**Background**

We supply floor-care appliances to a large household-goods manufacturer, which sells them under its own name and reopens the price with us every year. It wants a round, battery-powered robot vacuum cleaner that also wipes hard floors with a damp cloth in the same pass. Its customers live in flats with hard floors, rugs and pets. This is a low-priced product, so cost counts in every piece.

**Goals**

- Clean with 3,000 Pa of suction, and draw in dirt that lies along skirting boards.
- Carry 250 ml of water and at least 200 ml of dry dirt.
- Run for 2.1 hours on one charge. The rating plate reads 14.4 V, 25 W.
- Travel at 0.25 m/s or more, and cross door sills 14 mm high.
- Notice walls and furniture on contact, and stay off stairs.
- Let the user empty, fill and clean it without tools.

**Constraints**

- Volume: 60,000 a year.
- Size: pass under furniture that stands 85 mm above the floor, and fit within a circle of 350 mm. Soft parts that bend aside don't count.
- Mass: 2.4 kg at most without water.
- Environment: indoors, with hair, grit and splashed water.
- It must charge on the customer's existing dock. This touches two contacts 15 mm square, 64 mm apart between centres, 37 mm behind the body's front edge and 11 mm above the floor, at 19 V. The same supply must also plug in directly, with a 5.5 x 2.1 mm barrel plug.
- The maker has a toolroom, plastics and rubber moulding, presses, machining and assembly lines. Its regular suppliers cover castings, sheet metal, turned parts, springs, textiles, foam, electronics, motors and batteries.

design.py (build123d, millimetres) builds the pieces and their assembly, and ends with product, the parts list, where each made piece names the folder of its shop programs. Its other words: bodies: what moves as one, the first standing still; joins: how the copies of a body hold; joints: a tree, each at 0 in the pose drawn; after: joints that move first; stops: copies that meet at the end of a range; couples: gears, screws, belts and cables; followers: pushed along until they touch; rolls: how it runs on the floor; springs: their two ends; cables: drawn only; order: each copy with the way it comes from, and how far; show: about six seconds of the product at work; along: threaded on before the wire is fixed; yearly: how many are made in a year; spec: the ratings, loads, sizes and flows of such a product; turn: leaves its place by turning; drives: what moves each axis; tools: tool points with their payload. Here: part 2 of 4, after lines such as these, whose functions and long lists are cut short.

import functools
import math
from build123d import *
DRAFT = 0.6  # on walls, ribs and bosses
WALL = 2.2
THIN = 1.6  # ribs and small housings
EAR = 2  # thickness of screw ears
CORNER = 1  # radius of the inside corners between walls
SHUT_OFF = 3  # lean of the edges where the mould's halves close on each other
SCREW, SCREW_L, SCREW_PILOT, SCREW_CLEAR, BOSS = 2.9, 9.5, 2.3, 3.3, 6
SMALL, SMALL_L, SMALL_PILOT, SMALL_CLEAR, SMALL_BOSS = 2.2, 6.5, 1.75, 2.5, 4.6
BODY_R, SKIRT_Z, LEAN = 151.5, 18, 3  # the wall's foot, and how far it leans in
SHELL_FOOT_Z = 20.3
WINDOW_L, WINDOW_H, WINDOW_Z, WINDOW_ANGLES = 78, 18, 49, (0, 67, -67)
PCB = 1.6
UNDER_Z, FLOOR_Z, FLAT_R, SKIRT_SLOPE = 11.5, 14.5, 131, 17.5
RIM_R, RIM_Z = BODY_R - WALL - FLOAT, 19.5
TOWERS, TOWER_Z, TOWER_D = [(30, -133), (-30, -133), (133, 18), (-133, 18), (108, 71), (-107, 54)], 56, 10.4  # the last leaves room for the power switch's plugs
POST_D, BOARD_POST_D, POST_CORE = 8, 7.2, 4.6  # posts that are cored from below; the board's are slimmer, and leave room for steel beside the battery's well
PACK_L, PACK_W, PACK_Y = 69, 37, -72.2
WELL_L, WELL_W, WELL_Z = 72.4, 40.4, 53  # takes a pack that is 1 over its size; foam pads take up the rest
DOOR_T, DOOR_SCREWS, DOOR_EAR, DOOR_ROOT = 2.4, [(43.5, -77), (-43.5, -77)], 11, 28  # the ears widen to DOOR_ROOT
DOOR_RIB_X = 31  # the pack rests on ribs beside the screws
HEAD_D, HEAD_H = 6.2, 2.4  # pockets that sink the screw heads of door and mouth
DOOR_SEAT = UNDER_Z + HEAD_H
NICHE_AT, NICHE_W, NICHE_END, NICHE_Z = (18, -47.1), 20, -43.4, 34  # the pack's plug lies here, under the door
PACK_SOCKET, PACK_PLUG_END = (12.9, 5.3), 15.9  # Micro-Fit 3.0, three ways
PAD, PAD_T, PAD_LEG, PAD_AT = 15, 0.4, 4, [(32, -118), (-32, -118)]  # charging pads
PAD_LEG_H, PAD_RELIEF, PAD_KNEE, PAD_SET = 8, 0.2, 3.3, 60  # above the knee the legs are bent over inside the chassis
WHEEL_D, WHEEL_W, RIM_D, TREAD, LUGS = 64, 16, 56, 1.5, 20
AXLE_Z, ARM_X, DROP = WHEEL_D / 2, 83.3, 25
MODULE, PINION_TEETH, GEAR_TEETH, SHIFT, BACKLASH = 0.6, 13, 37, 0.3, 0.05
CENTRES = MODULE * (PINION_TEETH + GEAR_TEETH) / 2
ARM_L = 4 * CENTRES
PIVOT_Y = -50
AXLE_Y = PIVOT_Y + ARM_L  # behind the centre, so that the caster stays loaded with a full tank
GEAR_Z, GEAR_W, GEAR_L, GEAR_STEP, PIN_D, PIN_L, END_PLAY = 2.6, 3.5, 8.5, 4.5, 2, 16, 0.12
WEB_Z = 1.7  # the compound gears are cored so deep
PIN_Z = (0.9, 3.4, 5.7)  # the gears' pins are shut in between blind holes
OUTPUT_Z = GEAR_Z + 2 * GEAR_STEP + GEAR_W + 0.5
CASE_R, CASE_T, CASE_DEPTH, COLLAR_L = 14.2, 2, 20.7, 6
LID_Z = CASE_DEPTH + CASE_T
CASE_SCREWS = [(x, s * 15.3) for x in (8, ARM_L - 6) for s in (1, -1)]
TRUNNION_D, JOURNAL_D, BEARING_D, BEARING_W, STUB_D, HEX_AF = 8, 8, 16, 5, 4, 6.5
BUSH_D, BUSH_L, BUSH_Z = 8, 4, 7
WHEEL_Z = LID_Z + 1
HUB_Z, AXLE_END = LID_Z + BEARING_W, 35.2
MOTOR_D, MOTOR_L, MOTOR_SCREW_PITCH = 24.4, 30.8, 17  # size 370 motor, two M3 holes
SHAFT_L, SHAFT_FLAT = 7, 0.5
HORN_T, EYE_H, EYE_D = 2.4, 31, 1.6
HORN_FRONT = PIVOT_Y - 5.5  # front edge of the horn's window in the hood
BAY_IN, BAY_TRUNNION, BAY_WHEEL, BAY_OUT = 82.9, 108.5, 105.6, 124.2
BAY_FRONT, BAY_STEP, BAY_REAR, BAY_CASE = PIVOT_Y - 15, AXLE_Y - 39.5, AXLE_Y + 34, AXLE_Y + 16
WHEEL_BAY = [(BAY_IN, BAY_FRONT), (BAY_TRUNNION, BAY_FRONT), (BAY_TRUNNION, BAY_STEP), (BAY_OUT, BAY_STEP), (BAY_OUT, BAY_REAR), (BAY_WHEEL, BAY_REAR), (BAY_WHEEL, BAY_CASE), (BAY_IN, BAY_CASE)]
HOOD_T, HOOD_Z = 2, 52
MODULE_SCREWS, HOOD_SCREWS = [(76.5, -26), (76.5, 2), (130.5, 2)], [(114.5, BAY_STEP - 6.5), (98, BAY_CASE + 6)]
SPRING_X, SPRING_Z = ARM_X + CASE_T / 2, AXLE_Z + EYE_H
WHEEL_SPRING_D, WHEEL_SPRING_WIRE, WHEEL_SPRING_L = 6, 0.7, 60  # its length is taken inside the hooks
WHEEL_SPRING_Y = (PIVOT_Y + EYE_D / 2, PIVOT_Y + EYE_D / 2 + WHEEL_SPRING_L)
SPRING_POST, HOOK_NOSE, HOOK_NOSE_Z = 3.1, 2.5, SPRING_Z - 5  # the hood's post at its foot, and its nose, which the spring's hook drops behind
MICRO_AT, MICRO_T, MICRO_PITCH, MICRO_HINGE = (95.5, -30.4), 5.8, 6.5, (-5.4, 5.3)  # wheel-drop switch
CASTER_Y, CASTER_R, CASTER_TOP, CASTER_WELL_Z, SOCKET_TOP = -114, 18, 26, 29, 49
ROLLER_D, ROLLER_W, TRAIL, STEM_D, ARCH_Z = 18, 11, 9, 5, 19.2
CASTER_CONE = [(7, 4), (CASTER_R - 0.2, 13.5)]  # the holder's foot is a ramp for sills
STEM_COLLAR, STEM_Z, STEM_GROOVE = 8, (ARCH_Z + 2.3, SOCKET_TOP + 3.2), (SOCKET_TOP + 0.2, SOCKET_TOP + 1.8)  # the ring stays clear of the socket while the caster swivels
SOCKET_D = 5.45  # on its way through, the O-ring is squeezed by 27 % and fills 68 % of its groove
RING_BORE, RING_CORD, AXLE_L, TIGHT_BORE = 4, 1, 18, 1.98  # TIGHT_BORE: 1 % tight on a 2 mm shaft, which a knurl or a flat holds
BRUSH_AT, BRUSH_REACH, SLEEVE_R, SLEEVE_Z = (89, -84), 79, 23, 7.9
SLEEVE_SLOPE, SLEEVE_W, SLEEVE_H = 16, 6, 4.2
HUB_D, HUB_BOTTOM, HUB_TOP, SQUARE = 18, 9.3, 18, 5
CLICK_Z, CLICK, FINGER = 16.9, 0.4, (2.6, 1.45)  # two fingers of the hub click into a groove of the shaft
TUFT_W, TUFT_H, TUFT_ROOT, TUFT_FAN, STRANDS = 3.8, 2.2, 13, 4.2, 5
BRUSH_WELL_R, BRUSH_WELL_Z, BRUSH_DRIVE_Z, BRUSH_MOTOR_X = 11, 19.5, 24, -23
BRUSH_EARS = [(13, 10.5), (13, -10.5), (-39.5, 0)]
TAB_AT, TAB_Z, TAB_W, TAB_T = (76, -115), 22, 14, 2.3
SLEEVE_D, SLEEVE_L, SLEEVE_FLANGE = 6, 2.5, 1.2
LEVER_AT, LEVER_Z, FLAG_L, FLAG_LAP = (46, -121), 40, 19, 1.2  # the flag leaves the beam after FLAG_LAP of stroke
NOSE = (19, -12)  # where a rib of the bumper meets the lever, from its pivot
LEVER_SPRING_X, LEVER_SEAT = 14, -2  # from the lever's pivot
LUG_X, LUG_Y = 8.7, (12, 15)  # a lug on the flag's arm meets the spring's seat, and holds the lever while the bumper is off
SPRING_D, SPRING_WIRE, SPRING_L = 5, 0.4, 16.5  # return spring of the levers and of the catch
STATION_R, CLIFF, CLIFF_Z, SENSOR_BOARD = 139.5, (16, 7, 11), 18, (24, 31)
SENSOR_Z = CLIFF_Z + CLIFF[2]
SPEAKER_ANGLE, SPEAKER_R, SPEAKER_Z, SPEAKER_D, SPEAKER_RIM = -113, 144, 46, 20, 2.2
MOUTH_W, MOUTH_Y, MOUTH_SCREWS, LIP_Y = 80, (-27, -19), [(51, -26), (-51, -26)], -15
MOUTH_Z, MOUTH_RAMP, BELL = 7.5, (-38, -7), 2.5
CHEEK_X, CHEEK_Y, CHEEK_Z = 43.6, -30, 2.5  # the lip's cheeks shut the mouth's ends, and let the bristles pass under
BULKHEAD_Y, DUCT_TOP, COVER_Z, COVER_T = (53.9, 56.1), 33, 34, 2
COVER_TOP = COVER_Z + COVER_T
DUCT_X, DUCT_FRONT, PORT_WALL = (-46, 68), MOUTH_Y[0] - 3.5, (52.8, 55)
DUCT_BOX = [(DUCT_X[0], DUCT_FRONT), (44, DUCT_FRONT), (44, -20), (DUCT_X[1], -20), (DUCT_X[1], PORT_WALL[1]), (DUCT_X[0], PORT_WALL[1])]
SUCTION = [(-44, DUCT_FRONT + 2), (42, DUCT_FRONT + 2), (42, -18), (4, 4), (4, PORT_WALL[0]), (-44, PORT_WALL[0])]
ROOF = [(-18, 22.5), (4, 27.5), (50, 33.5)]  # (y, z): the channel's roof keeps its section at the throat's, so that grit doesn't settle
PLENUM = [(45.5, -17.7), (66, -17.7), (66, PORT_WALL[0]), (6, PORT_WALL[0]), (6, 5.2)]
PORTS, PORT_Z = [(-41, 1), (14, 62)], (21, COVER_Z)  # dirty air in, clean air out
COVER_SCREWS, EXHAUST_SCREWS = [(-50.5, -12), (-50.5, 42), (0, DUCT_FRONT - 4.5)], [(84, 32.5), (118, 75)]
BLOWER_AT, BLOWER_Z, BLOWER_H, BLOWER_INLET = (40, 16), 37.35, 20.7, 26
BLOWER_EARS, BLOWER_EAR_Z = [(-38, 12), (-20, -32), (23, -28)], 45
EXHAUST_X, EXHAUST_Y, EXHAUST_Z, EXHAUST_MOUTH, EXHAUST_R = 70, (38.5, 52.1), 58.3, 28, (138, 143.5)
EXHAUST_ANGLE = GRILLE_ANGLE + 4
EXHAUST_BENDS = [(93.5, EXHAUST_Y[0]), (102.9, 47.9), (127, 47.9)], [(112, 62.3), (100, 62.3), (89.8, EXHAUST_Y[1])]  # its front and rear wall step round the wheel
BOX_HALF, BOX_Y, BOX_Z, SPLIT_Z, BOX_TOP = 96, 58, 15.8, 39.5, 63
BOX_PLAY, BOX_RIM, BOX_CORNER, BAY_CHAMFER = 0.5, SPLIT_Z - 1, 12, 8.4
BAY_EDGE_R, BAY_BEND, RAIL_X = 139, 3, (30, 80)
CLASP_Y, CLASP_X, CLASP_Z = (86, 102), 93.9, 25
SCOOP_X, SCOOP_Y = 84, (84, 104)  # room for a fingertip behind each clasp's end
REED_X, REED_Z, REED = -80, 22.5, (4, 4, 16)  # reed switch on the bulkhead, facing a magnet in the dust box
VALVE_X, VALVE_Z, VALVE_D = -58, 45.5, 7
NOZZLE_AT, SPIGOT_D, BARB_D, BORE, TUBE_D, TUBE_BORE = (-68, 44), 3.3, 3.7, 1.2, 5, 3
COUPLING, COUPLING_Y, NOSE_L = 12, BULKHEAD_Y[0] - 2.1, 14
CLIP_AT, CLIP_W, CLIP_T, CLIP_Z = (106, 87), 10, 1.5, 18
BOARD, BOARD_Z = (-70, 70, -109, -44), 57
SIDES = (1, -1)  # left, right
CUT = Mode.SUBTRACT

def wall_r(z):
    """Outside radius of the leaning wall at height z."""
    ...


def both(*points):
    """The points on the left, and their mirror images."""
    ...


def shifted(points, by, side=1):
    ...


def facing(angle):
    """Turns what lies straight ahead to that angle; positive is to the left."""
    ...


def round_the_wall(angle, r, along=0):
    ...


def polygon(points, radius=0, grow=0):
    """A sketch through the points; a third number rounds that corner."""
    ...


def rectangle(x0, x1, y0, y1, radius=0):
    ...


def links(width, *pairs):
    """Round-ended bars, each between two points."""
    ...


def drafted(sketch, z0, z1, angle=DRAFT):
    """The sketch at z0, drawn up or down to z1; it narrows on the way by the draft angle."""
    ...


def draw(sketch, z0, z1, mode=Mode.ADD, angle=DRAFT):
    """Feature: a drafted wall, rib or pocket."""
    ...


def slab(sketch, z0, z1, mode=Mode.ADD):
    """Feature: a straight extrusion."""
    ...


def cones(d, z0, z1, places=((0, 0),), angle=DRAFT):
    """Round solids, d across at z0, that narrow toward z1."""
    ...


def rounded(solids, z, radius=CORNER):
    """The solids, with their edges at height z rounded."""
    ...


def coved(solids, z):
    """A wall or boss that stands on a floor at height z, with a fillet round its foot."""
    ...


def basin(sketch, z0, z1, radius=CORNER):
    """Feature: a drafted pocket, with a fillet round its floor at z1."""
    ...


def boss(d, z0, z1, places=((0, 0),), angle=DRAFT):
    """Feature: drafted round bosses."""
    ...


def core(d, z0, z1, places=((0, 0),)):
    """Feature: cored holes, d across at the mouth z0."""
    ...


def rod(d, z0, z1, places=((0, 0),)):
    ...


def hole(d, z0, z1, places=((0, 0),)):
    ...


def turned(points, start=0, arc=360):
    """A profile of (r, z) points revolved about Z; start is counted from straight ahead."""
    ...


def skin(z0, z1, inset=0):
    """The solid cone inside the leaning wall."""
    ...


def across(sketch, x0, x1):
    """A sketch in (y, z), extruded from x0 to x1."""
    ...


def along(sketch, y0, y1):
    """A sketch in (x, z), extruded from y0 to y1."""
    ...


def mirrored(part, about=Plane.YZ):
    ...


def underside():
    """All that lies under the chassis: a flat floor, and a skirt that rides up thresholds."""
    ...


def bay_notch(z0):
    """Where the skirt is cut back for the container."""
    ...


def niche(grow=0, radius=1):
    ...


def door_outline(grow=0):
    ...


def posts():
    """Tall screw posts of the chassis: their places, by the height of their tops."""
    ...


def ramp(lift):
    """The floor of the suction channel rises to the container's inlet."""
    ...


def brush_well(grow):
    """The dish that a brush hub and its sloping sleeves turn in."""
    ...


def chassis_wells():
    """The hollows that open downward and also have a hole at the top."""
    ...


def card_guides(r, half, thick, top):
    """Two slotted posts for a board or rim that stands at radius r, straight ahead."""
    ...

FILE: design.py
def make_chassis():
    half, root = BOX_HALF + BOX_PLAY, UNDER_Z + 1
    with BuildPart() as chassis:
        add(turned([(0, UNDER_Z - 0.5), (RIM_R, UNDER_Z - 0.5), (RIM_R, RIM_Z), (RIM_R - 2, RIM_Z), (RIM_R - 2.1, RIM_Z - 1.2), (FLAT_R - 0.5, FLOOR_Z), (0, FLOOR_Z)], 180))
        foot = BODY_R - WALL - 0.3
        ledge = [(RIM_R - 1, FLOOR_Z), (wall_r(FLOOR_Z), FLOOR_Z), (wall_r(SHELL_FOOT_Z), SHELL_FOOT_Z), (foot, SHELL_FOOT_Z), (foot - 0.2, SHELL_FOOT_Z + 2), (foot - 1.6, SHELL_FOOT_Z + 2), (foot - 1.7, RIM_Z), (RIM_R - 1, RIM_Z)]
        add(turned(ledge, 91.2, 177.6))  # the shell stands on this ledge
        # container bay
        for side in SIDES:
            near, inner, outer = DUCT_X[side > 0] + side * 0.3, side * (half - 0.5), side * (half + WALL)
            corner = [(side * (half - BAY_CHAMFER + 0.9), BULKHEAD_Y[0], BAY_BEND + WALL), (outer, BULKHEAD_Y[1] + BAY_CHAMFER - 0.9, BAY_BEND + WALL)]
            wall = polygon([(near, BULKHEAD_Y[0]), *corner, (outer, 107), (inner, 107), (inner, corner[1][1] + 3), (corner[0][0] - side * 3, BULKHEAD_Y[1]), (near, BULKHEAD_Y[1])])
            add(coved(drafted(wall, root, BOX_TOP), FLOOR_Z))
        add(bay_notch(BOX_Z - 0.1), mode=CUT)
        add(bay_notch(UNDER_Z - 1) - cones(2 * BAY_EDGE_R, 0, 80, angle=0)[0], mode=CUT)
        for side in SIDES:
            draw(rectangle(side * 73, side * 74.6, BULKHEAD_Y[0] + 1, BOX_Y + 0.05), root, PORT_Z[0])  # the container stops here
            for x in RAIL_X:
                slab(rectangle(side * x - 0.8, side * x + 0.8, BOX_Y + 2, math.sqrt((BAY_EDGE_R - 2) ** 2 - x ** 2)), root, BOX_Z - 0.05)
        # suction channel and blower plenum
        add(coved(drafted(polygon(DUCT_BOX), root, DUCT_TOP), FLOOR_Z))
        draw(rectangle(DUCT_X[0] - 2, DUCT_X[1] + 2, PORT_WALL[0] + 0.2, PORT_WALL[1] - 0.2), root, DUCT_TOP)  # ties the ports' wall to the bulkhead
        basin(polygon(SUCTION, 1.5, 0.2), DUCT_TOP, FLOOR_Z)
        basin(polygon(PLENUM, 1.5, 0.2), DUCT_TOP, FLOOR_Z)
        add(across(ramp(0), SUCTION[0][0] - 0.5, SUCTION[3][0] + 0.5))
        add(across(ramp(UNDER_Z - FLOOR_Z), SUCTION[0][0] - 1, SUCTION[3][0] + 1)[0] & drafted(rectangle(SUCTION[0][0] + 0.2, SUCTION[3][0] - 0.2, 0, PORT_WALL[0]), UNDER_Z, PORT_Z[0])[0], mode=CUT)
        for x0, x1 in PORTS:
            draw(rectangle(x0, x1, PORT_WALL[0] - 1, PORT_WALL[1] + 1), DUCT_TOP, PORT_Z[0], CUT)
        slab(rectangle(-MOUTH_W / 2 - 1.4, MOUTH_W / 2 + 1.4, MOUTH_Y[0] - 1.2, MOUTH_Y[1] + 0.8, 2), UNDER_Z, FLOOR_Z + CORNER, CUT)
        # wells for the battery, the caster and the brush hubs
        add(rounded(drafted(rectangle(-WELL_L / 2 - 2.1, WELL_L / 2 + 2.1, PACK_Y - WELL_W / 2 - 2.1, PACK_Y + WELL_W / 2 + 2.1, 4), root, WELL_Z + 2), WELL_Z + 2, CORNER + 2))
        draw(niche(2.1), root, NICHE_Z + EAR)
        add(coved(drafted(door_outline(2), root, UNDER_Z + DOOR_T + 2.2, 0), FLOOR_Z))
        slab(links(DOOR_EAR + 4, DOOR_SCREWS), UNDER_Z + DOOR_T, DOOR_SEAT + 2 * EAR)
        add(coved(rounded(cones(2 * CASTER_R + 6.4, root, CASTER_WELL_Z + 2, [(0, CASTER_Y)]), CASTER_WELL_Z + 2, CORNER + 2), FLOOR_Z))
        boss(STEM_D + 4.6, CASTER_WELL_Z + 2, SOCKET_TOP, [(0, CASTER_Y)])
        add([Pos(x, y) * brush_well(2) for x, y in both(BRUSH_AT)])
        # screw bosses
        boss(TOWER_D, root, TOWER_Z, TOWERS)
        brush_screws = [p for side in SIDES for p in shifted(BRUSH_EARS, BRUSH_AT, side)]
        bosses = {AXLE_Z - EAR: both(*MODULE_SCREWS), COVER_Z: COVER_SCREWS + EXHAUST_SCREWS, BRUSH_DRIVE_Z: brush_screws, TAB_Z: both(TAB_AT)}
        for top, places in bosses.items():
            boss(9 if top == TAB_Z else BOSS + 0.3, root, top, places)
        for top, places in posts().items():
            boss(BOARD_POST_D if top == BOARD_Z else POST_D, root, top, places)
        boss(BOSS, root, DOOR_SEAT + SCREW_L + 2.2, DOOR_SCREWS)
        boss(BOSS, root, UNDER_Z + SCREW_L + 1.2, MOUTH_SCREWS)
        # seats of the lever springs
        for side in SIDES:
            x, y = side * (LEVER_AT[0] + LEVER_SPRING_X), LEVER_AT[1] + LEVER_SEAT + SPRING_L
            seat = [(-4.8, -4), (-2.7, -4), (-2.7, -0.3), (2.7, -0.3), (2.7, -4), (4.8, -4), (4.8, 2), (-4.8, 2)]
            draw(polygon(shifted(seat, (x, y))), root, LEVER_Z + 4.5)
            draw(rectangle(x - 0.8, x + 0.8, y - 4, y + 0.5), root, LEVER_Z + TAB_T / 2 - SPRING_D / 2)
        # sensor stations and loudspeaker
        for angle in WINDOW_ANGLES:
            with Locations(facing(angle)):
                draw(rectangle(-CLIFF[0] / 2 - 3, CLIFF[0] / 2 + 3, -STATION_R - CLIFF[1] / 2 - 1.9, -STATION_R + CLIFF[1] / 2 + 1.9), root, SENSOR_Z - 1.5)
                card_guides(STATION_R, SENSOR_BOARD[0] / 2, PCB, 50)
        with Locations(facing(SPEAKER_ANGLE)):
            card_guides(SPEAKER_R - SPEAKER_RIM / 2, SPEAKER_D / 2, SPEAKER_RIM, SPEAKER_Z + 5)
            draw(rectangle(-0.9, 0.9, -SPEAKER_R - 1, -SPEAKER_R + 5), root, SPEAKER_Z - SPEAKER_D / 2)
        # slot for the water coupling, nozzle, and seats of the mop's clips
        for side in SIDES:
            guide = [(3.6, -2), (COUPLING / 2 + 1.9, -2), (COUPLING / 2 + 1.9, 3), (COUPLING / 2, 3), (COUPLING / 2, 0.1), (3.6, 0.1)]
            draw(polygon([(VALVE_X + side * x, COUPLING_Y + y) for x, y in guide]), root, VALVE_Z + COUPLING / 2 - 1)
            draw(rectangle(VALVE_X + side * 4, VALVE_X + side * (COUPLING / 2 + 1), COUPLING_Y - 1, COUPLING_Y + 2.8), root, VALVE_Z - COUPLING / 2 + 0.05)
            draw(rectangle(side * (CLIP_AT[0] - 4.5), side * (CLIP_AT[0] + 3.2), CLIP_AT[1] - CLIP_W / 2 - 2, CLIP_AT[1] + CLIP_W / 2 + 2), root, CLIP_Z)
        pocket = [(REED_X + s * (REED[0] / 2 + 1.6)) for s in SIDES]
        draw(rectangle(*pocket, BULKHEAD_Y[0] - REED[1] - 1.6, BULKHEAD_Y[0] + 1), root, REED_Z + 3)
        draw(rectangle(REED_X - REED[0] / 2 - 0.05, REED_X + REED[0] / 2 + 0.05, BULKHEAD_Y[0] - REED[1] - 0.05, BULKHEAD_Y[0] + 0.05), REED_Z + 3, REED_Z - REED[2] / 2, CUT)
        draw(rectangle(VALVE_X - 2.4, VALVE_X + 2.4, BULKHEAD_Y[0] - 1, BULKHEAD_Y[1] + 1), BOX_TOP, VALVE_Z - 2.4, CUT)
        boss(SPIGOT_D + 0.2, FLOOR_Z, FLOOR_Z + 7, [NOZZLE_AT])
        # all that is cut from below
        add(underside(), mode=CUT)
        add(chassis_wells(), mode=CUT)
        slab(door_outline(0.2), UNDER_Z, UNDER_Z + DOOR_T, CUT)
        for top, places in posts().items():
            core(POST_CORE, UNDER_Z, top - SCREW_L - 2, places)
            core(SCREW_PILOT, top, top - SCREW_L - 0.5, places)
        for top, places in bosses.items():
            core(SCREW_PILOT, top, FLOOR_Z + 1.1, places)
        core(DOOR_EAR - 1.2, UNDER_Z + DOOR_T, DOOR_SEAT + EAR, DOOR_SCREWS)
        core(SCREW_PILOT, DOOR_SEAT + EAR, DOOR_SEAT + SCREW_L + 0.8, DOOR_SCREWS)
        core(SCREW_PILOT, UNDER_Z, UNDER_Z + SCREW_L - 0.3, MOUTH_SCREWS)
        hole(SCREW_CLEAR, TOWER_Z - EAR, TOWER_Z, TOWERS)
        add(cones(SOCKET_D + 0.2, SOCKET_TOP, SOCKET_TOP - 0.3, [(0, CASTER_Y)], 20), mode=CUT)  # lead-in for the O-ring when the caster is pulled
        hole(9, BRUSH_WELL_Z, BRUSH_WELL_Z + 2, both(BRUSH_AT))
        core(BORE + 0.4, FLOOR_Z + 7, UNDER_Z, [NOZZLE_AT])
        add(Pos(*NOZZLE_AT) * turned([(1.4, UNDER_Z), (3.6, UNDER_Z), (3.4, UNDER_Z + 1.2), (1.7, UNDER_Z + 1.2)]), mode=CUT)  # drip groove: the water can't creep along the floor
        with Locations(NICHE_AT):
            slab(rectangle(*[way * (size / 2 + 0.1) for size in PACK_SOCKET for way in SIDES]), NICHE_Z, NICHE_Z + EAR, CUT)
        for angle in WINDOW_ANGLES:
            with Locations(facing(angle)):
                draw(rectangle(-CLIFF[0] / 2 - 0.3, CLIFF[0] / 2 + 0.3, -STATION_R - CLIFF[1] / 2 - 0.3, -STATION_R + CLIFF[1] / 2 + 0.3), SENSOR_Z + 3, UNDER_Z, CUT)
        for side in SIDES:
            slab(polygon(shifted(WHEEL_BAY, (0, 0), side), 1), UNDER_Z - 1, FLOOR_Z + 1, CUT)
            slab(rectangle(side * BAY_WHEEL, side * (BAY_OUT + HOOD_T + 0.3), BAY_CASE, BAY_REAR + HOOD_T + 0.3), FLOOR_Z, FLOOR_Z + 3, CUT)  # the cradle's corner clears the skirt
            draw(rectangle(side * (CLIP_AT[0] - CLIP_T - 1.2), side * (CLIP_AT[0] + 0.1), CLIP_AT[1] - CLIP_W / 2 - 0.3, CLIP_AT[1] + CLIP_W / 2 + 0.3), CLIP_Z, UNDER_Z, CUT)
        for x, y in PAD_AT:
            for way in SIDES:
                slab(rectangle(x - PAD_LEG / 2 - 0.15, x + PAD_LEG / 2 + 0.15, y + way * (PAD / 2 + 0.5), y + way * (PAD / 2 - 0.5)), UNDER_Z, FLOOR_Z, CUT)
    return chassis.part


def make_battery_door():
    with BuildPart() as door:
        slab(door_outline(), UNDER_Z, UNDER_Z + DOOR_T)
        with Locations(*both((DOOR_RIB_X, PACK_Y))):
            slab(rectangle(-0.8, 0.8, -12, 12), UNDER_Z + DOOR_T, FLOOR_Z)
        boss(DOOR_EAR - 1.6, UNDER_Z + DOOR_T, DOOR_SEAT + EAR, DOOR_SCREWS)
        core(HEAD_D, UNDER_Z, DOOR_SEAT, DOOR_SCREWS)
        hole(SCREW_CLEAR, DOOR_SEAT, DOOR_SEAT + EAR, DOOR_SCREWS)
    return door.part


def make_battery_pad():
    with BuildPart() as pad:
        slab(rectangle(-14, 14, -9, 9, 2), 0, 2)
    return pad.part


def pad_leg(angle):
    """Where one leg bends above its knee, and how the bent part lies: its inner face runs along the plane's x."""
    a = math.radians(angle)
    start = (PAD / 2 - 2 * PAD_T + PAD_T * math.cos(a), PAD_KNEE + PAD_T * math.sin(a))
    return Plane((0, *start), x_dir=(0, -math.sin(a), math.cos(a)), z_dir=(0, math.cos(a), math.sin(a))), PAD_LEG_H - PAD_KNEE - 1.5 * PAD_T * a


def make_charging_pad(angle=PAD_SET):
    """Its face lies on z = 0. Its legs go up through the chassis' slots and are then bent over by the angle."""
    bend, (tab, length) = PAD_T, pad_leg(angle)
    with BuildPart() as pad:
        slab(rectangle(-PAD / 2, PAD / 2, -PAD / 2 + 2 * bend + PAD_RELIEF, PAD / 2 - 2 * bend - PAD_RELIEF, 1.5), 0, PAD_T)
        outer = [(-PAD / 2, PAD_KNEE), (-PAD / 2, 0, bend + PAD_T), (PAD / 2, 0, bend + PAD_T), (PAD / 2, PAD_KNEE)]
        inner = [(PAD / 2 - PAD_T, PAD_KNEE), (PAD / 2 - PAD_T, PAD_T, bend), (PAD_T - PAD / 2, PAD_T, bend), (PAD_T - PAD / 2, PAD_KNEE)]
        add(across(polygon(outer + inner), -PAD_LEG / 2, PAD_LEG / 2))
        if angle:
            for way, face in zip(SIDES, pad.faces().group_by(Axis.Z)[-1].sort_by(Axis.Y, reverse=True)):
                revolve(face, Axis((0, way * (PAD / 2 - PAD_T - bend), PAD_KNEE), (way, 0, 0)), angle)
        with Locations(tab.location, Rot(0, 0, 180) * tab.location):
            slab(rectangle(0, length, -PAD_LEG / 2, PAD_LEG / 2), 0, PAD_T)
            hole(1.5, 0, PAD_T, [(length - 2, 0)])  # solder eye
    return pad.part


def mouth_funnel():
    """The throat, with a bell mouth at its front edge."""
    half, (front, rear) = MOUTH_W / 2 + 0.3, MOUTH_Y
    section = polygon([(front - BELL, MOUTH_Z), (rear, MOUTH_Z), (rear - 0.5, FLOOR_Z), (front + 0.1, FLOOR_Z), (front, MOUTH_Z + BELL)])
    return across(section, -half - 1, half + 1)[0] & drafted(rectangle(-half, half, front - BELL - 1, rear + 2), MOUTH_Z, FLOOR_Z, 5)[0]


def lip_plan(width):
    """The lip behind the mouth, and its two cheeks."""
    x, w = CHEEK_X, width / 2
    left = [(x - w, LIP_Y - w), (x - w, CHEEK_Y - w), (x + w, CHEEK_Y - w), (x + w, LIP_Y + w)]
    return polygon(left + shifted(left, (0, 0), -1)[::-1])


def lip_bed():
    return drafted(lip_plan(4.2), UNDER_Z - 1, UNDER_Z, 0)[0]


def make_suction_mouth():
    """A skid that brings the mouth near the floor; its ramps ride over thresholds."""
    half, (front, rear) = MOUTH_SCREWS[0][0] + 5, MOUTH_RAMP
    skid = [(front, UNDER_Z), (front, UNDER_Z - 0.5), (MOUTH_Y[0] - BELL - 2, MOUTH_Z), (LIP_Y + 4, MOUTH_Z), (rear, UNDER_Z - 0.5), (rear, UNDER_Z)]
    with BuildPart() as mouth:
        add(across(polygon(skid), -half - 1, half + 1)[0] & drafted(rectangle(-half, half, front - 0.5, rear + 0.5, 5), UNDER_Z, MOUTH_Z, 3)[0])
        with BuildSketch(mode=Mode.PRIVATE) as pockets:
            for side in SIDES:
                add(rectangle(side * (CHEEK_X + 3.7), side * (half - 2), MOUTH_Y[0] - 1.5, LIP_Y + 3.5, 1))
            with Locations(*MOUTH_SCREWS):
                Circle(HEAD_D / 2 + 1.6, mode=CUT)
        slab(pockets.sketch, MOUTH_Z + 1.8, UNDER_Z, CUT)
        draw(rectangle(-MOUTH_W / 2 - 1.2, MOUTH_W / 2 + 1.2, MOUTH_Y[0] - 1, MOUTH_Y[1] + 0.6, 2), UNDER_Z, FLOOR_Z)  # spigot in the chassis
        add([mouth_funnel(), lip_bed()], mode=CUT)
        slab(lip_plan(2), MOUTH_Z, UNDER_Z, CUT)
        core(HEAD_D, MOUTH_Z, MOUTH_Z + HEAD_H, MOUTH_SCREWS)
        hole(SCREW_CLEAR, MOUTH_Z, UNDER_Z, MOUTH_SCREWS)
    return mouth.part


def make_mouth_lip():
    """The cheeks' front ends slope, and ride over edges."""
    side_view = [(CHEEK_Y - 1, UNDER_Z), (CHEEK_Y - 1, MOUTH_Z), (CHEEK_Y + 5, CHEEK_Z), (LIP_Y - 3, CHEEK_Z), (LIP_Y - 1.2, 0.8), (LIP_Y + 2, 0.8), (LIP_Y + 2, UNDER_Z)]
    with BuildPart() as lip:
        draw(lip_plan(1.8), UNDER_Z - 1, 0.8, angle=2.5)
        add(across(polygon(side_view), -CHEEK_X - 2, CHEEK_X + 2), mode=Mode.INTERSECT)
        slab(lip_plan(4), UNDER_Z - 1, UNDER_Z)
    return lip.part


def caster_arch(grow=0):
    """The roller's room in the holder, open to the rear."""
    w = ROLLER_W / 2 + 0.5 + grow
    room = drafted(rectangle(-w, w, TRAIL - ROLLER_D / 2 - 1 - grow, CASTER_R + 3 + grow, 1.3 + grow), CASTER_CONE[0][1] - 1, ARCH_Z + grow)
    return rounded(room, ARCH_Z + grow, CORNER + grow)[0]


def caster_bowl(inset):
    (r0, z0), (r1, z1), bend = *CASTER_CONE, 2 * CORNER + THIN - inset
    return turned([(0, z0 + inset), (r0 - 0.4 * inset, z0 + inset, bend), (r1 - inset, z1 + 0.45 * inset, bend), (CASTER_R - inset, CASTER_TOP), (0, CASTER_TOP)], 45)


def caster_hollow():
    """The bowl's inside, with a fillet along the roller's arch."""
    with BuildPart() as hollow:
        add(caster_bowl(THIN))
        add(caster_arch(1.8), mode=CUT)
        fillet(hollow.edges(Select.NEW), CORNER)
    return hollow.part


def make_caster_holder():
    """Built about its swivel axis; the roller trails toward +Y."""
    with BuildPart() as holder:
        add(caster_bowl(0))
        cheek = polygon([(0, ROLLER_D / 2 - 3), (TRAIL + 3.2, ROLLER_D / 2 - 3, 3), (TRAIL + 3.4, ROLLER_D), (0, ROLLER_D)])
        add(across(cheek, -AXLE_L, AXLE_L)[0] & drafted(rectangle(-AXLE_L / 2 - 0.1, AXLE_L / 2 + 0.1, -1, CASTER_R), ROLLER_D, 0)[0])  # cheeks of the fork
        add(caster_hollow(), mode=CUT)
        boss(STEM_D + 4.3, CASTER_CONE[0][1] + THIN, CASTER_WELL_Z - 1)
        add(caster_arch(), mode=CUT)
        hole(STEM_D - 0.08, ARCH_Z + 1.8, CASTER_WELL_Z - 1)
        with Locations(Location((0, TRAIL, ROLLER_D / 2), (0, 90, 0))):
            Cylinder(TIGHT_BORE / 2, 2 * CASTER_R, mode=CUT)
    return holder.part


def make_caster_roller():
    with BuildPart() as roller:
        with BuildSketch(Plane.XZ):
            with BuildLine():
                ThreePointArc((ROLLER_D / 2 - 1, -ROLLER_W / 2), (ROLLER_D / 2, 0), (ROLLER_D / 2 - 1, ROLLER_W / 2))
                Polyline((ROLLER_D / 2 - 1, ROLLER_W / 2), (PIN_D / 2 + 0.1, ROLLER_W / 2), (PIN_D / 2 + 0.1, -ROLLER_W / 2), (ROLLER_D / 2 - 1, -ROLLER_W / 2))
            make_face()
        revolve(axis=Axis.Z)
        for way in SIDES:  # cored from both faces
            add(turned([(2.8, way * ROLLER_W / 2), (6.4, way * ROLLER_W / 2), (6.2, way * 0.9), (3, way * 0.9)]), mode=CUT)
    return roller.part


def make_caster_stem():
    """Knurled in the holder, and greased. Its collar takes the robot's weight; an O-ring in the groove keeps it in the chassis, until it is pulled out for cleaning."""
    with BuildPart() as stem:
        rod(STEM_D, *STEM_Z)
        chamfer(stem.edges().filter_by(GeomType.CIRCLE), 0.3)
        rod(STEM_COLLAR, CASTER_WELL_Z - 1, CASTER_WELL_Z)
        add(turned([(RING_BORE / 2, STEM_GROOVE[0]), (STEM_D, STEM_GROOVE[0]), (STEM_D, STEM_GROOVE[1]), (RING_BORE / 2, STEM_GROOVE[1])]), mode=CUT)
    return stem.part


# ---------------------------------------------------------------- wheel modules

@functools.cache
def gear_outline(teeth, shift):
    """Involute spur teeth of 20 degrees with round roots; one tooth points along +X. All meshes run in grease."""
    pressure, pitch_r = math.radians(20), MODULE * teeth / 2
    base, root, tip = pitch_r * math.cos(pressure), pitch_r + (shift - 1.25) * MODULE, pitch_r + (shift + 1) * MODULE
    involute = lambda a: math.tan(a) - a
    thickness = MODULE * (math.pi / 2 + 2 * shift * math.tan(pressure)) - BACKLASH
    half = lambda r: thickness / 2 / pitch_r + involute(pressure) - involute(math.acos(min(base / r, 1)))
    point = lambda r, a: (r * math.cos(a), r * math.sin(a))
    foot = max(base, root + 0.3 * MODULE)
    radii = [foot + (tip - foot) * f for f in (0, 0.5, 1)]
    with BuildSketch() as gear:
        with BuildLine():
            for k in range(teeth):
                middle, step = 2 * math.pi * k / teeth, 2 * math.pi / teeth
                for way in SIDES:
                    ThreePointArc(*[point(r, middle + way * half(r)) for r in radii])
                Line(point(tip, middle - half(tip)), point(tip, middle + half(tip)))
                ThreePointArc(point(foot, middle + half(foot)), point(root - 0.05 * MODULE, middle + step / 2), point(foot, middle + step - half(foot)))
        make_face()
    return gear.sketch


def make_motor_pinion():
    with BuildPart() as pinion:
        slab(gear_outline(PINION_TEETH, SHIFT), 0, GEAR_STEP)
        hole(TIGHT_BORE, 0, GEAR_STEP)  # pressed on the motor's 2 mm shaft, and driven by its flat
        slab(rectangle(SHAFT_FLAT, 1.5, -1, 1), 0, GEAR_STEP)
    return pinion.part


def make_compound_gear():
    with BuildPart() as gear:
        slab(gear_outline(GEAR_TEETH, -SHIFT), 0, GEAR_W)
        slab(gear_outline(PINION_TEETH, SHIFT), GEAR_W, GEAR_L)
        add(turned([(3, 0), (8.6, 0), (8.4, WEB_Z), (3.2, WEB_Z)]), mode=CUT)
        hole(PIN_D + 0.1, 0, GEAR_L)
    return gear.part


def hexagon(across_flats):
    with BuildSketch() as shape:
        RegularPolygon(across_flats / 2, 6, major_radius=False)
    return shape.sketch


def make_output_gear():
    """Gear and axle in one, at its height in the arm."""
    z0 = OUTPUT_Z
    with BuildPart() as gear:
        slab(gear_outline(GEAR_TEETH, -SHIFT), z0, z0 + GEAR_STEP)
        add(turned([(3.2, z0), (8.4, z0), (8.2, z0 + 2.3), (3.4, z0 + 2.3)]), mode=CUT)
        boss(STUB_D, z0, z0 - 9)
        boss(STUB_D + 1, z0, BUSH_Z + BUSH_L + 0.4)  # keeps the bush in its seat
        rod(JOURNAL_D + 1.4, z0 + GEAR_STEP, LID_Z)
        rod(JOURNAL_D, LID_Z, HUB_Z)
        draw(hexagon(HEX_AF), HUB_Z, AXLE_END)
        chamfer(gear.faces().sort_by(Axis.Z)[-1].edges() + gear.faces().sort_by(Axis.Z)[0].edges(), 0.4)
        core(SCREW_PILOT, AXLE_END, z0 + 2.5)
    return gear.part


def case_outline(inset=0, ears=True):
    with BuildSketch() as outline:
        add(links(2 * (CASE_R - inset), ((0, 0), (ARM_L, 0))))
        if ears:
            with Locations(*CASE_SCREWS):
                Circle(2.4)
    return outline.sketch


def crush_seat(d, mouth, floor, ribs):
    """Feature: a drafted bore round the axle, with straight ribs that grip what is pressed in."""
    core(d + 0.3, mouth, floor, [(ARM_L, 0)])
    with Locations((ARM_L, 0)), PolarLocations(0, ribs):
        slab(rectangle(d / 2 - 0.045, d / 2 + 1, -0.5, 0.5), floor, mouth - 0.6)


def gear_places():
    """Each compound gear's place along the arm, the height of its lower face, and that of its pin's foot."""
    return [((k + 1) * CENTRES, GEAR_Z + k * GEAR_STEP, foot) for k, foot in enumerate(PIN_Z)]

@functools.cache
def make_left_gear_case():
    motor_screws = [(0, s * MOTOR_SCREW_PITCH / 2) for s in SIDES]
    with BuildPart() as case:
        draw(case_outline(ears=False), 0, CASE_DEPTH)
        boss(5, 0, CASE_DEPTH, CASE_SCREWS)
        basin(case_outline(CASE_T - 0.2, False), CASE_DEPTH, CASE_T)
        boss(2 * CASE_R, 0, -COLLAR_L)  # inner trunnion, round the motor
        add(rounded(cones(MOTOR_D + 0.5, -COLLAR_L, 0), 0, 0.9), mode=CUT)
        for x, z, foot in gear_places():
            boss(4.8, CASE_T, z - END_PLAY, [(x, 0)])
            hole(PIN_D + 0.05, foot, z, [(x, 0)])
        add(coved(cones(BUSH_D + 3.6, CASE_T - 1, BUSH_Z + BUSH_L, [(ARM_L, 0)]), CASE_T))  # seat of the bush at the axle's inner end
        crush_seat(BUSH_D, BUSH_Z + BUSH_L, BUSH_Z, 4)
        core(BUSH_D - 1.6, BUSH_Z, CASE_T, [(ARM_L, 0)])
        slab(polygon([(-5, CASE_R - 2), (5, CASE_R - 2), (EYE_D / 2, EYE_H - 3.4), (EYE_D / 2, EYE_H + 1), (-3.4, EYE_H + 1, 1)]), 0, CASE_T)  # horn for the spring
        rod(EYE_D + 2.8, 0, CASE_T, [(0, EYE_H)])
        draw(polygon([(-HORN_T / 2, CASE_R - 1), (HORN_T / 2, CASE_R - 1), (HORN_T / 2, EYE_H - 3.6), (-HORN_T / 2, EYE_H - 3.6)]), CASE_T, CASE_DEPTH - 2)
        hole(EYE_D, 0, CASE_T, [(0, EYE_H)])
        hole(6.3, 0, CASE_T)
        hole(3.2, 0, CASE_T, motor_screws)
        core(SMALL_PILOT, CASE_DEPTH, CASE_DEPTH - 7, CASE_SCREWS)
        core(2.4, 0, CASE_DEPTH - 8.5, CASE_SCREWS)
    return case.part


def make_right_gear_case():
    return mirrored(make_left_gear_case(), Plane.XZ)


def make_gear_lid():
    with BuildPart() as lid:
        slab(case_outline(0.2), CASE_DEPTH, LID_Z)
        slab(case_outline(CASE_T - 0.05, False), CASE_DEPTH - 1.2, CASE_DEPTH)  # lip that laps the case
        slab(case_outline(CASE_T + 1, False), CASE_DEPTH - 1.2, CASE_DEPTH, CUT)
        hole(2 * CASE_R - 1, CASE_DEPTH - 1.2, CASE_DEPTH - 0.4, [(ARM_L, 0)])  # it is lower over the output gear
        for x, z, foot in gear_places():
            boss(4.8, CASE_DEPTH, z + GEAR_L + END_PLAY, [(x, 0)])
            core(PIN_D + 0.15, z + GEAR_L, foot + PIN_L + 0.1, [(x, 0)])
        boss(3.4, CASE_DEPTH, SHAFT_L + 0.4)  # keeps the pinion on the motor's shaft
        shoulder = BAY_TRUNNION - ARM_X - 0.2
        boss(TRUNNION_D + 3, LID_Z, shoulder)
        rod(TRUNNION_D, shoulder, shoulder + 3)
        chamfer(lid.faces().sort_by(Axis.Z)[-1].edges(), 0.4)
        core(4.6, shoulder + 3, LID_Z)
        boss(BEARING_D + 3.6, LID_Z, HUB_Z, [(ARM_L, 0)])
        crush_seat(BEARING_D, HUB_Z, LID_Z, 8)  # for the 688 bearing
        core(BEARING_D - 2.5, LID_Z, CASE_DEPTH, [(ARM_L, 0)])
        hole(SMALL_CLEAR, CASE_DEPTH, LID_Z, CASE_SCREWS)
    return lid.part


def make_wheel():
    """At its height in the arm; the dish overhangs the bearing and keeps hair out."""
    face = WHEEL_Z + WHEEL_W
    with BuildPart() as wheel:
        boss(RIM_D, WHEEL_Z, face)
        boss(RIM_D + 2.4, WHEEL_Z, WHEEL_Z + 1.2)  # flange that the tyre's mould shuts on
        add(rounded(cones(RIM_D - 4, WHEEL_Z, face - 2), face - 2), mode=CUT)
        boss(10.4, face - 2, HUB_Z)
        with PolarLocations(0, 6, 30):
            draw(rectangle(4.6, RIM_D / 2 - 1.5, -0.7, 0.7), face - 2, HUB_Z + 2)
        draw(hexagon(HEX_AF + 0.08), HUB_Z, AXLE_END, CUT)
        core(7, face, AXLE_END + 2)
        hole(SCREW_CLEAR, AXLE_END, face)
    return wheel.part


def make_tyre():
    """Moulded over the wheel, with two staggered rows of lugs."""
    z0, z1 = WHEEL_Z + 1.2, WHEEL_Z + WHEEL_W
    mid = (z0 + z1) / 2
    with BuildPart() as tyre:
        add(turned([(RIM_D / 2 - 0.3, z0), (WHEEL_D / 2 - 0.9, z0), (WHEEL_D / 2 - 0.15, z0 + 1), (WHEEL_D / 2, mid), (WHEEL_D / 2 - 0.15, z1 - 1), (WHEEL_D / 2 - 0.9, z1), (RIM_D / 2 - 0.45, z1)]))
        core(RIM_D, WHEEL_Z, z1)
        for z, start in ((z0, 0), (z1, 180 / LUGS)):
            with PolarLocations(0, LUGS, start):
                draw(rectangle(WHEEL_D / 2 - TREAD, WHEEL_D / 2 + 1, -1.7, 1.7), z, mid, CUT)
    return tyre.part


def saddles():
    """Room for the arm's two trunnions, between cradle and hood."""
    places = ((2 * CASE_R, BAY_IN - 4), (TRUNNION_D, BAY_TRUNNION - 1))
    return [Solid.make_cylinder(d / 2 + 0.1, 5, Plane((x, PIVOT_Y, AXLE_Z), z_dir=(1, 0, 0))) for d, x in places]


def module_flange():
    """Where cradle and hood meet: their wall and their ears."""
    with BuildSketch() as flange:
        add(polygon(WHEEL_BAY, 2, HOOD_T))
        add(links(7, *[((x, y), (x + math.copysign(4, 100 - x), y)) for x, y in MODULE_SCREWS]))
        add(links(6, *[((x, y), (x, y - math.copysign(4, y))) for x, y in HOOD_SCREWS]))
        add(polygon(WHEEL_BAY), mode=CUT)
    return flange.sketch


@functools.cache
def make_left_cradle():
    with BuildPart() as cradle:
        draw(polygon(WHEEL_BAY, 2, HOOD_T), AXLE_Z, FLOOR_Z + 0.1)
        draw(polygon(WHEEL_BAY, grow=0.19), FLOOR_Z + 0.1, AXLE_Z, CUT)
        slab(module_flange(), AXLE_Z - EAR, AXLE_Z)
        boss(SMALL_BOSS, AXLE_Z - EAR, AXLE_Z - 6.5, HOOD_SCREWS)
        core(SMALL_PILOT, AXLE_Z, AXLE_Z - 5.4, HOOD_SCREWS)
        hole(SCREW_CLEAR, AXLE_Z - EAR, AXLE_Z, MODULE_SCREWS)
        add(saddles(), mode=CUT)
    return cradle.part


def make_right_cradle():
    return mirrored(make_left_cradle())


def hood_form(grow):
    """The room under the hood, or with grow its outside: a box over the arm and an arch over the wheel."""
    box = polygon(WHEEL_BAY[:4] + [(BAY_OUT, BAY_CASE), WHEEL_BAY[-1]], grow=grow)
    with BuildPart() as form:
        draw(box, AXLE_Z, HOOD_Z - HOOD_T + grow)
        arch = Solid.make_cylinder(BAY_REAR - AXLE_Y + grow, 40, Plane((BAY_WHEEL - 10, AXLE_Y, AXLE_Z), z_dir=(1, 0, 0)))
        add(arch & drafted(rectangle(BAY_WHEEL - grow, BAY_OUT + grow, AXLE_Y - 40, AXLE_Y + 40), AXLE_Z, 80)[0])
        fillet([e for e in form.edges() if (e @ 0.5).Z > AXLE_Z + 1 and not e.is_interior], CORNER + grow)
    return form.part


def horn_stop_y():
    """Where the horn meets the hood's roof at full drop."""
    drop = math.radians(DROP)
    return PIVOT_Y + (HORN_T / 2 - 0.07 + (HOOD_Z - AXLE_Z) * math.sin(drop)) / math.cos(drop)


def post_taper(front):
    """A wedge whose sides are those of the spring's post."""
    return drafted(rectangle(SPRING_X - SPRING_POST / 2, SPRING_X + SPRING_POST / 2, front, BAY_REAR), HOOD_Z - 1, SPRING_Z + 3, SHUT_OFF)[0]


def nose_window():
    """The room under the nose of the spring's post: it widens down to the hood's roof, and runs on as a groove in the wall."""
    y, foot = WHEEL_SPRING_Y[1], HOOD_Z - 1
    front = y - HOOK_NOSE - (HOOK_NOSE_Z - foot) * math.tan(math.radians(SHUT_OFF))
    above = post_taper(front) & drafted(rectangle(0, BAY_OUT, 0, y + 0.3), foot, HOOK_NOSE_Z, 0)[0]
    return [above, *drafted(rectangle(SPRING_X - SPRING_POST / 2, SPRING_X + SPRING_POST / 2, front, y + 0.3), foot, AXLE_Z, -DRAFT)]


def hood_reliefs():
    """Where the fillet under the hood's roof gives way: to the horn, and to the gear case's rear ear."""
    ear = PIVOT_Y + CASE_SCREWS[2][0]
    spans = [(HORN_FRONT, horn_stop_y() + 5), (ear - 2.5, ear + 2.5)]
    return [drafted(rectangle(ARM_X - 0.2, ARM_X + CASE_T, *span), HOOD_Z - HOOD_T - 2 * CORNER, HOOD_Z - HOOD_T, 0)[0] for span in spans]


@functools.cache
def make_left_hood():
    roof = HOOD_Z - HOOD_T
    with BuildPart() as hood:
        add(hood_form(HOOD_T))
        slab(module_flange(), AXLE_Z, AXLE_Z + EAR)
        add(hood_form(0), mode=CUT)
        add(saddles() + hood_reliefs() + nose_window(), mode=CUT)
        hole(SCREW_CLEAR, AXLE_Z, AXLE_Z + EAR, MODULE_SCREWS)
        hole(SMALL_CLEAR, AXLE_Z, AXLE_Z + EAR, HOOD_SCREWS)
        y = PIVOT_Y + CASE_SCREWS[2][0]
        slab(rectangle(ARM_X + 0.5, ARM_X + 5, y - 2, y + 2), AXLE_Z + CASE_SCREWS[2][1] + 2.5, roof)  # the arm's upper stop
        front, stop, x = HORN_FRONT, horn_stop_y(), ARM_X + CASE_T + 0.5
        slab(polygon([(ARM_X - 0.2, front), (102.6, front), (102.6, stop), (x, stop), (x, stop + 5), (ARM_X - 0.2, stop + 5)]), roof, HOOD_Z, CUT)  # the horn's window
        rod(2.09, HOOD_Z, HOOD_Z + 3, [(MICRO_AT[0] + s * MICRO_PITCH / 2, MICRO_AT[1]) for s in SIDES])
        y, top = WHEEL_SPRING_Y[1], SPRING_Z + 1.9
        nose = [(y + 1.2, SPRING_Z - 0.4, 0.3), (y, SPRING_Z - 0.4, 0.3), (y - 0.05, top), (y - HOOK_NOSE + 0.1, top), (y - HOOK_NOSE, HOOK_NOSE_Z), (y + 0.2, HOOK_NOSE_Z)]
        post = polygon([(y + 0.3, HOOD_Z - 1), (y + 14, HOOD_Z - 1), (y + 14, HOOD_Z), (y + 4, top), (y + 1.3, top), *nose])
        add(across(post, SPRING_X - 2, SPRING_X + 2)[0] & post_taper(y - 5))  # post for the spring
    return hood.part


def make_right_hood():
    return mirrored(make_left_hood())


def coil(d, wire, length):
    with BuildPart() as spring:
        rod(d, 0, length)
        hole(d - 2 * wire, 0, length)
    return spring.part


def make_wheel_spring():
    return coil(WHEEL_SPRING_D, WHEEL_SPRING_WIRE, WHEEL_SPRING_L)


def make_return_spring():
    return coil(SPRING_D, SPRING_WIRE, SPRING_L)


# ---------------------------------------------------------------- bumper levers and side brushes

def make_sleeve():
    with BuildPart() as sleeve:
        rod(SLEEVE_D, 0, SLEEVE_L)
        chamfer(sleeve.faces().sort_by(Axis.Z)[0].edges(), 0.3)
        rod(SLEEVE_D + 4, SLEEVE_L, SLEEVE_L + SLEEVE_FLANGE)
        hole(SCREW + 0.2, 0, SLEEVE_L + SLEEVE_FLANGE)
    return sleeve.part


@functools.cache
def make_left_lever():
    """Built about its pivot. The bumper pushes the paddle, and the flag swings out of its light barrier."""
    x, y = NOSE
    with BuildPart() as lever:
        with BuildSketch():
            Circle(5.5)
            add(links(5, ((0, 0), (0, FLAG_L - 1))))
            add(polygon([(0, -5), (x - 5, y, 1), (x + 2, y, 0.8), (x + 2, LEVER_SEAT, 1), (0, LEVER_SEAT)]))
            add(rectangle(LEVER_SPRING_X - 1.3, LEVER_SPRING_X + 1.3, LEVER_SEAT - 1, LEVER_SEAT + 2.5, 0.5))  # tongue in the spring
            add(rectangle(0, LUG_X, *LUG_Y, 0.5))  # stop lug
            Circle(SLEEVE_D / 2 + 0.1, mode=CUT)
        extrude(amount=TAB_T)
        draw(rectangle(-2.2, FLAG_LAP, FLAG_L - 0.7, FLAG_L + 0.7), TAB_T, 12)
    return lever.part


def make_right_lever():
    return mirrored(make_left_lever())


def sleeve_z(r):
    """Height of a sleeve's middle at that distance from the brush's axis."""
    return SLEEVE_Z + (SLEEVE_R - r) * math.tan(math.radians(SLEEVE_SLOPE))


def sloping_bar(r0, r1, width, high):
    return along(polygon([(r, sleeve_z(r) + way * high / 2) for r, way in ((r0, -1), (r1, -1), (r1, 1), (r0, 1))]), -width / 2, width / 2)[0]


def tuft_root():
    return sloping_bar(TUFT_ROOT, SLEEVE_R + 0.5, TUFT_W, TUFT_H)


def finger_taper(way):
    """A wedge whose sides are those of one of the hub's fingers."""
    half = FINGER[0] / 2 + 0.1
    return drafted(rectangle(-half, half, way * (SQUARE / 2 - 1.1), way * HUB_D / 2), HUB_BOTTOM, HUB_TOP, SHUT_OFF)[0]


def click_windows():
    """The openings in the hub's floor under the barbs of its two fingers."""
    y = SQUARE / 2 + 0.1
    return [finger_taper(way) & drafted(rectangle(-y, y, -y, y), HUB_BOTTOM, CLICK_Z, 0)[0] for way in SIDES]


def make_brush_hub():
    """Three sleeves, moulded over the roots of the tufts. Two jaws take the torque of the 5 mm square shaft, and two fingers click into its groove."""
    r, half, floor, (wide, thick) = HUB_D / 2, SQUARE / 2 + 0.1, HUB_BOTTOM + 1.5, FINGER
    nose = SQUARE / 2 - CLICK
    with BuildPart() as hub:
        add(turned([(0, HUB_BOTTOM), (r - 0.1, HUB_BOTTOM, 0.8), (r, sleeve_z(r)), (r - 0.15, HUB_TOP), (r - 1.6, HUB_TOP), (r - 1.8, floor), (0, floor)], 30))
        boss(10, floor, HUB_TOP)
        draw(rectangle(-half - 0.05, half + 0.05, -half - 0.05, half + 0.05), HUB_TOP, floor, CUT)
        draw(rectangle(-wide / 2 - 1, wide / 2 + 1, -6, 6), HUB_TOP, floor, CUT)
        add(click_windows(), mode=CUT)
        finger = [(half, floor), (half + thick + 0.1, floor), (half + thick, HUB_TOP - 0.2), (half, HUB_TOP - 0.2), (nose, CLICK_Z + 0.2), (nose, CLICK_Z), (half, CLICK_Z - CLICK - 0.1)]
        for way in SIDES:
            add(across(polygon(shifted(finger, (0, 0), way)), -wide, wide)[0] & finger_taper(way))
        with PolarLocations(0, 3):
            add(sloping_bar(r - 1.2, SLEEVE_R, SLEEVE_W, SLEEVE_H))
            add(tuft_root(), mode=CUT)
    return hub.part


def make_tuft():
    start, split, floor = SLEEVE_R + 0.5, SLEEVE_R + 20, 0.3
    spread = lambda r: TUFT_W / 2 + (r - start) * math.tan(math.radians(TUFT_FAN))
    tips = []
    for k in range(STRANDS):
        low, high, end = 2 * k / STRANDS - 1, 2 * (k + 1) / STRANDS - 1, BRUSH_REACH - 0.8 * (k % 2)
        tips += [(split, low * spread(split)), (end, low * spread(end) + 0.4), (end, high * spread(end) - 0.4)]
    with BuildPart() as tuft:
        with BuildSketch(Plane.XZ):
            with BuildLine():
                under = TangentArc((BRUSH_REACH - 20, floor), (start, sleeve_z(start) - TUFT_H / 2), tangent=(-1, 0))
                over = TangentArc((BRUSH_REACH - 14, floor + 1.2), (start, sleeve_z(start) + TUFT_H / 2), tangent=(-1, 0))
                Polyline(under @ 0, (BRUSH_REACH + 1, floor), (BRUSH_REACH + 1, floor + 1.2), over @ 0)
                Polyline(under @ 1, *[(TUFT_ROOT, sleeve_z(TUFT_ROOT) + way * TUFT_H / 2) for way in (-1, 1)], over @ 1)
            make_face()
        extrude(amount=15, both=True)
        slab(polygon([(start, TUFT_W / 2), (0, TUFT_W / 2), (0, -TUFT_W / 2), (start, -TUFT_W / 2), *tips, (split, spread(split))]), 0, HUB_TOP, Mode.INTERSECT)
    return tuft.part


# ---------------------------------------------------------------- ducts

def exhaust_outline(grow=0, overrun=0):
    """The exhaust passage in plan, from the blower's outlet to the left grille."""
    mouth = [round_the_wall(EXHAUST_ANGLE, r, way * EXHAUST_MOUTH / 2) for r, way in ((EXHAUST_R[0], -1), (EXHAUST_R[1] + overrun - grow, -1), (EXHAUST_R[1] + overrun - grow, 1), (EXHAUST_R[0], 1))]
    x = EXHAUST_X - overrun + grow
    return polygon([(x, EXHAUST_Y[0]), *EXHAUST_BENDS[0], *mouth, *EXHAUST_BENDS[1], (x, EXHAUST_Y[1])], grow=grow)


def exhaust_form(grow):
    """The passage, or with grow the duct's outside, with round bends and a rounded roof; it runs on past both ends."""
    with BuildSketch() as plan:
        add(exhaust_outline(grow, 5))
        fillet(plan.vertices(), 3)
    return rounded(drafted(plan.sketch, COVER_TOP, EXHAUST_Z + grow), EXHAUST_Z + grow, CORNER + grow)[0]


def exhaust_ends():
    """All that lies between the duct's inlet and its mouth; both ends lean."""
    ends = [(EXHAUST_X, 0), *[round_the_wall(EXHAUST_ANGLE, EXHAUST_R[1], way * 80) for way in (-1, 1)]]
    return drafted(polygon(ends + [(EXHAUST_X, ends[2][1])]), COVER_TOP, EXHAUST_Z + 2 * THIN, SHUT_OFF)[0]


def blower_seat():
    """The duct's inlet stays square over the blower's outlet."""
    return drafted(rectangle(EXHAUST_X - 1, EXHAUST_X + 5.6, *EXHAUST_Y), COVER_TOP, EXHAUST_Z)[0]


def exhaust_ears():
    return links(7, (EXHAUST_SCREWS[0], (EXHAUST_SCREWS[0][0], EXHAUST_Y[0] - 3)), (EXHAUST_SCREWS[1], (EXHAUST_SCREWS[1][0] + 1.3, EXHAUST_SCREWS[1][1] - 3)))


def trough(wall):
    """The sunken roof of the suction channel, less wall all round."""
    roof = [(y, z + wall) for y, z in [(DUCT_FRONT, ROOF[0][1]), *ROOF]]
    side_view = polygon([*roof, (ROOF[-1][0] + 0.5, COVER_TOP + 1), (DUCT_FRONT, COVER_TOP + 1)])
    return across(side_view, *DUCT_X)[0] & drafted(polygon(SUCTION, grow=-1.4 - 0.9 * wall), COVER_Z + wall, ROOF[0][1] - 1)[0]


def trough_hollow():
    """The hollow in the sunken roof, with a fillet round its floor."""
    front, middle, rear = shifted(ROOF, (0, COVER_T))
    top = COVER_TOP + 3
    side_view = polygon([(DUCT_FRONT, front[1]), (*front, 20), (*middle, 20), rear, (rear[0], top + 1), (DUCT_FRONT, top + 1)])
    hollow = (across(side_view, *DUCT_X)[0] & drafted(polygon(SUCTION, 2, -3.2), top, ROOF[0][1])[0]).solid()
    walls = [face for face in hollow.faces() if abs(face.normal_at().Z) < 0.1]
    return hollow.fillet(CORNER, [e for face in walls for e in face.edges() if max((e @ 0).Z, (e @ 1).Z) < COVER_TOP])


def make_duct_cover():
    """Roof of the suction channel and the plenum, seat of the blower, and floor of the exhaust."""
    ears = shifted(BLOWER_EARS, BLOWER_AT)
    with BuildPart() as cover:
        with BuildSketch(Plane.XY.offset(COVER_Z)):
            add(polygon(DUCT_BOX))
            add(exhaust_outline(THIN))
            add(exhaust_ears())
            add(rectangle(DUCT_X[1] - 2, EXHAUST_SCREWS[0][0], EXHAUST_SCREWS[0][1] - 3.5, EXHAUST_Y[1] + THIN))
            add(links(7.6, *[(p, (p[0] * 0.85, p[1] * 0.85 if p[0] == 0 else p[1])) for p in COVER_SCREWS]))
            with Locations(BLOWER_AT):
                Circle(BLOWER_INLET / 2 + 0.3, mode=CUT)
        extrude(amount=COVER_T)
        add(trough(0))
        add(trough_hollow().cut(*cones(BOSS + 0.4, ROOF[0][1], COVER_TOP, ears)), mode=CUT)  # two of the blower's bosses stand in it
        wall = coved(drafted(rectangle(*DUCT_X, *PORT_WALL), COVER_Z + 1, BOX_TOP), COVER_TOP)  # closes the front of the bay
        add(wall & drafted(polygon(DUCT_BOX), COVER_TOP, BOX_TOP, 0)[0])
        slab(rectangle(EXHAUST_X, EXHAUST_X + 2, EXHAUST_Y[0] + 0.2, EXHAUST_Y[1] - 0.2), COVER_TOP, BLOWER_Z - 0.1)  # sill under the blower's outlet
        boss(BOSS, COVER_TOP, BLOWER_EAR_Z, ears)
        core(SCREW_PILOT, BLOWER_EAR_Z, COVER_TOP, ears)
        core(SCREW_PILOT, BLOWER_EAR_Z, ROOF[0][1] + 3, ears[1:2])
        hole(SCREW_CLEAR, COVER_Z, COVER_TOP, COVER_SCREWS + EXHAUST_SCREWS)
    return cover.part


def make_exhaust_duct():
    with BuildPart() as duct:
        add(exhaust_form(THIN))
        add(exhaust_ends(), mode=Mode.INTERSECT)
        slab(exhaust_ears(), COVER_TOP, COVER_TOP + EAR)
        add(exhaust_form(0), mode=CUT)
        add(blower_seat(), mode=CUT)
        hole(SCREW_CLEAR, COVER_TOP, COVER_TOP + EAR, EXHAUST_SCREWS)
    return duct.part


def make_duct_gasket():
    with BuildPart() as gasket:
        with BuildSketch():
            add(polygon(DUCT_BOX))
            add(polygon(SUCTION, grow=-1.2), mode=CUT)
            add(polygon(PLENUM, grow=-1.2), mode=CUT)
            add(rectangle(-100, 100, PORT_WALL[1] - 0.2, 100), mode=CUT)
            for x0, x1 in PORTS:
                add(rectangle(x0 - 2 * (x0 < 0) + 0.2, x1, PORT_WALL[0] - 3, 100), mode=CUT)
        extrude(amount=1.5)
    return gasket.part


def make_blower_gasket():
    with BuildPart() as gasket:
        rod(BLOWER_INLET + 13, 0, 2)
        hole(BLOWER_INLET + 0.6, 0, 2)
    return gasket.part


def make_exhaust_foam():
    with BuildPart() as foam:
        slab(rectangle(-EXHAUST_MOUTH / 2 - 0.3, EXHAUST_MOUTH / 2 + 0.3, -0.3, EXHAUST_Z - COVER_TOP + 0.3, 1), 0, 5)
    return foam.part


# ---------------------------------------------------------------- container: dust box below, water tank above

def box_plan(z, inset=0, clasps=False, corner=0):
    """The container's outline at height z; corner rounds the rear wall's ends."""
    with BuildSketch() as plan:
        add(rectangle(-BOX_HALF + inset, BOX_HALF - inset, BOX_Y + inset, 170, BOX_CORNER - inset))
        Circle(wall_r(z) - inset, mode=Mode.INTERSECT)
        if corner:
            fillet(plan.vertices().filter_by_position(Axis.Y, CLASP_Y[1], BODY_R), corner)
        if clasps:
            for side in SIDES:
                add(rectangle(side * (CLASP_X - inset), side * 100, CLASP_Y[0] - inset, CLASP_Y[1] + inset), mode=CUT)
    return plan.sketch


def box_form(z0, z1, clasps=False):
    """The container's outside, flush with the shell."""
    return drafted(box_plan(z0 - 20, clasps=clasps), z0, z1)[0] & skin(z0 - 1, z1 + 1)


def scoop(side, wall=0):
    """The finger scoop under a clasp, open below and to the side; with wall, its hump inside the box."""
    plan = rectangle(side * (SCOOP_X - wall), side * (BOX_HALF + 9), SCOOP_Y[0] - wall, SCOOP_Y[1] + wall, 4 + wall)
    return rounded(drafted(plan, BOX_Z, CLASP_Z + wall, SHUT_OFF), CLASP_Z + wall, CORNER + wall)[0]


def box_hollow():
    """The room for the dust, with fillets round its floor and the scoops' humps."""
    floor = BOX_Z + THIN
    with BuildPart() as hollow:
        add(rounded(drafted(box_plan(BOX_RIM, THIN + 0.1, True, 1.5), BOX_RIM, floor), floor))
        add([scoop(side, THIN) for side in SIDES], mode=CUT)
        fillet(hollow.edges(Select.NEW), THIN / 2)
    return hollow.part
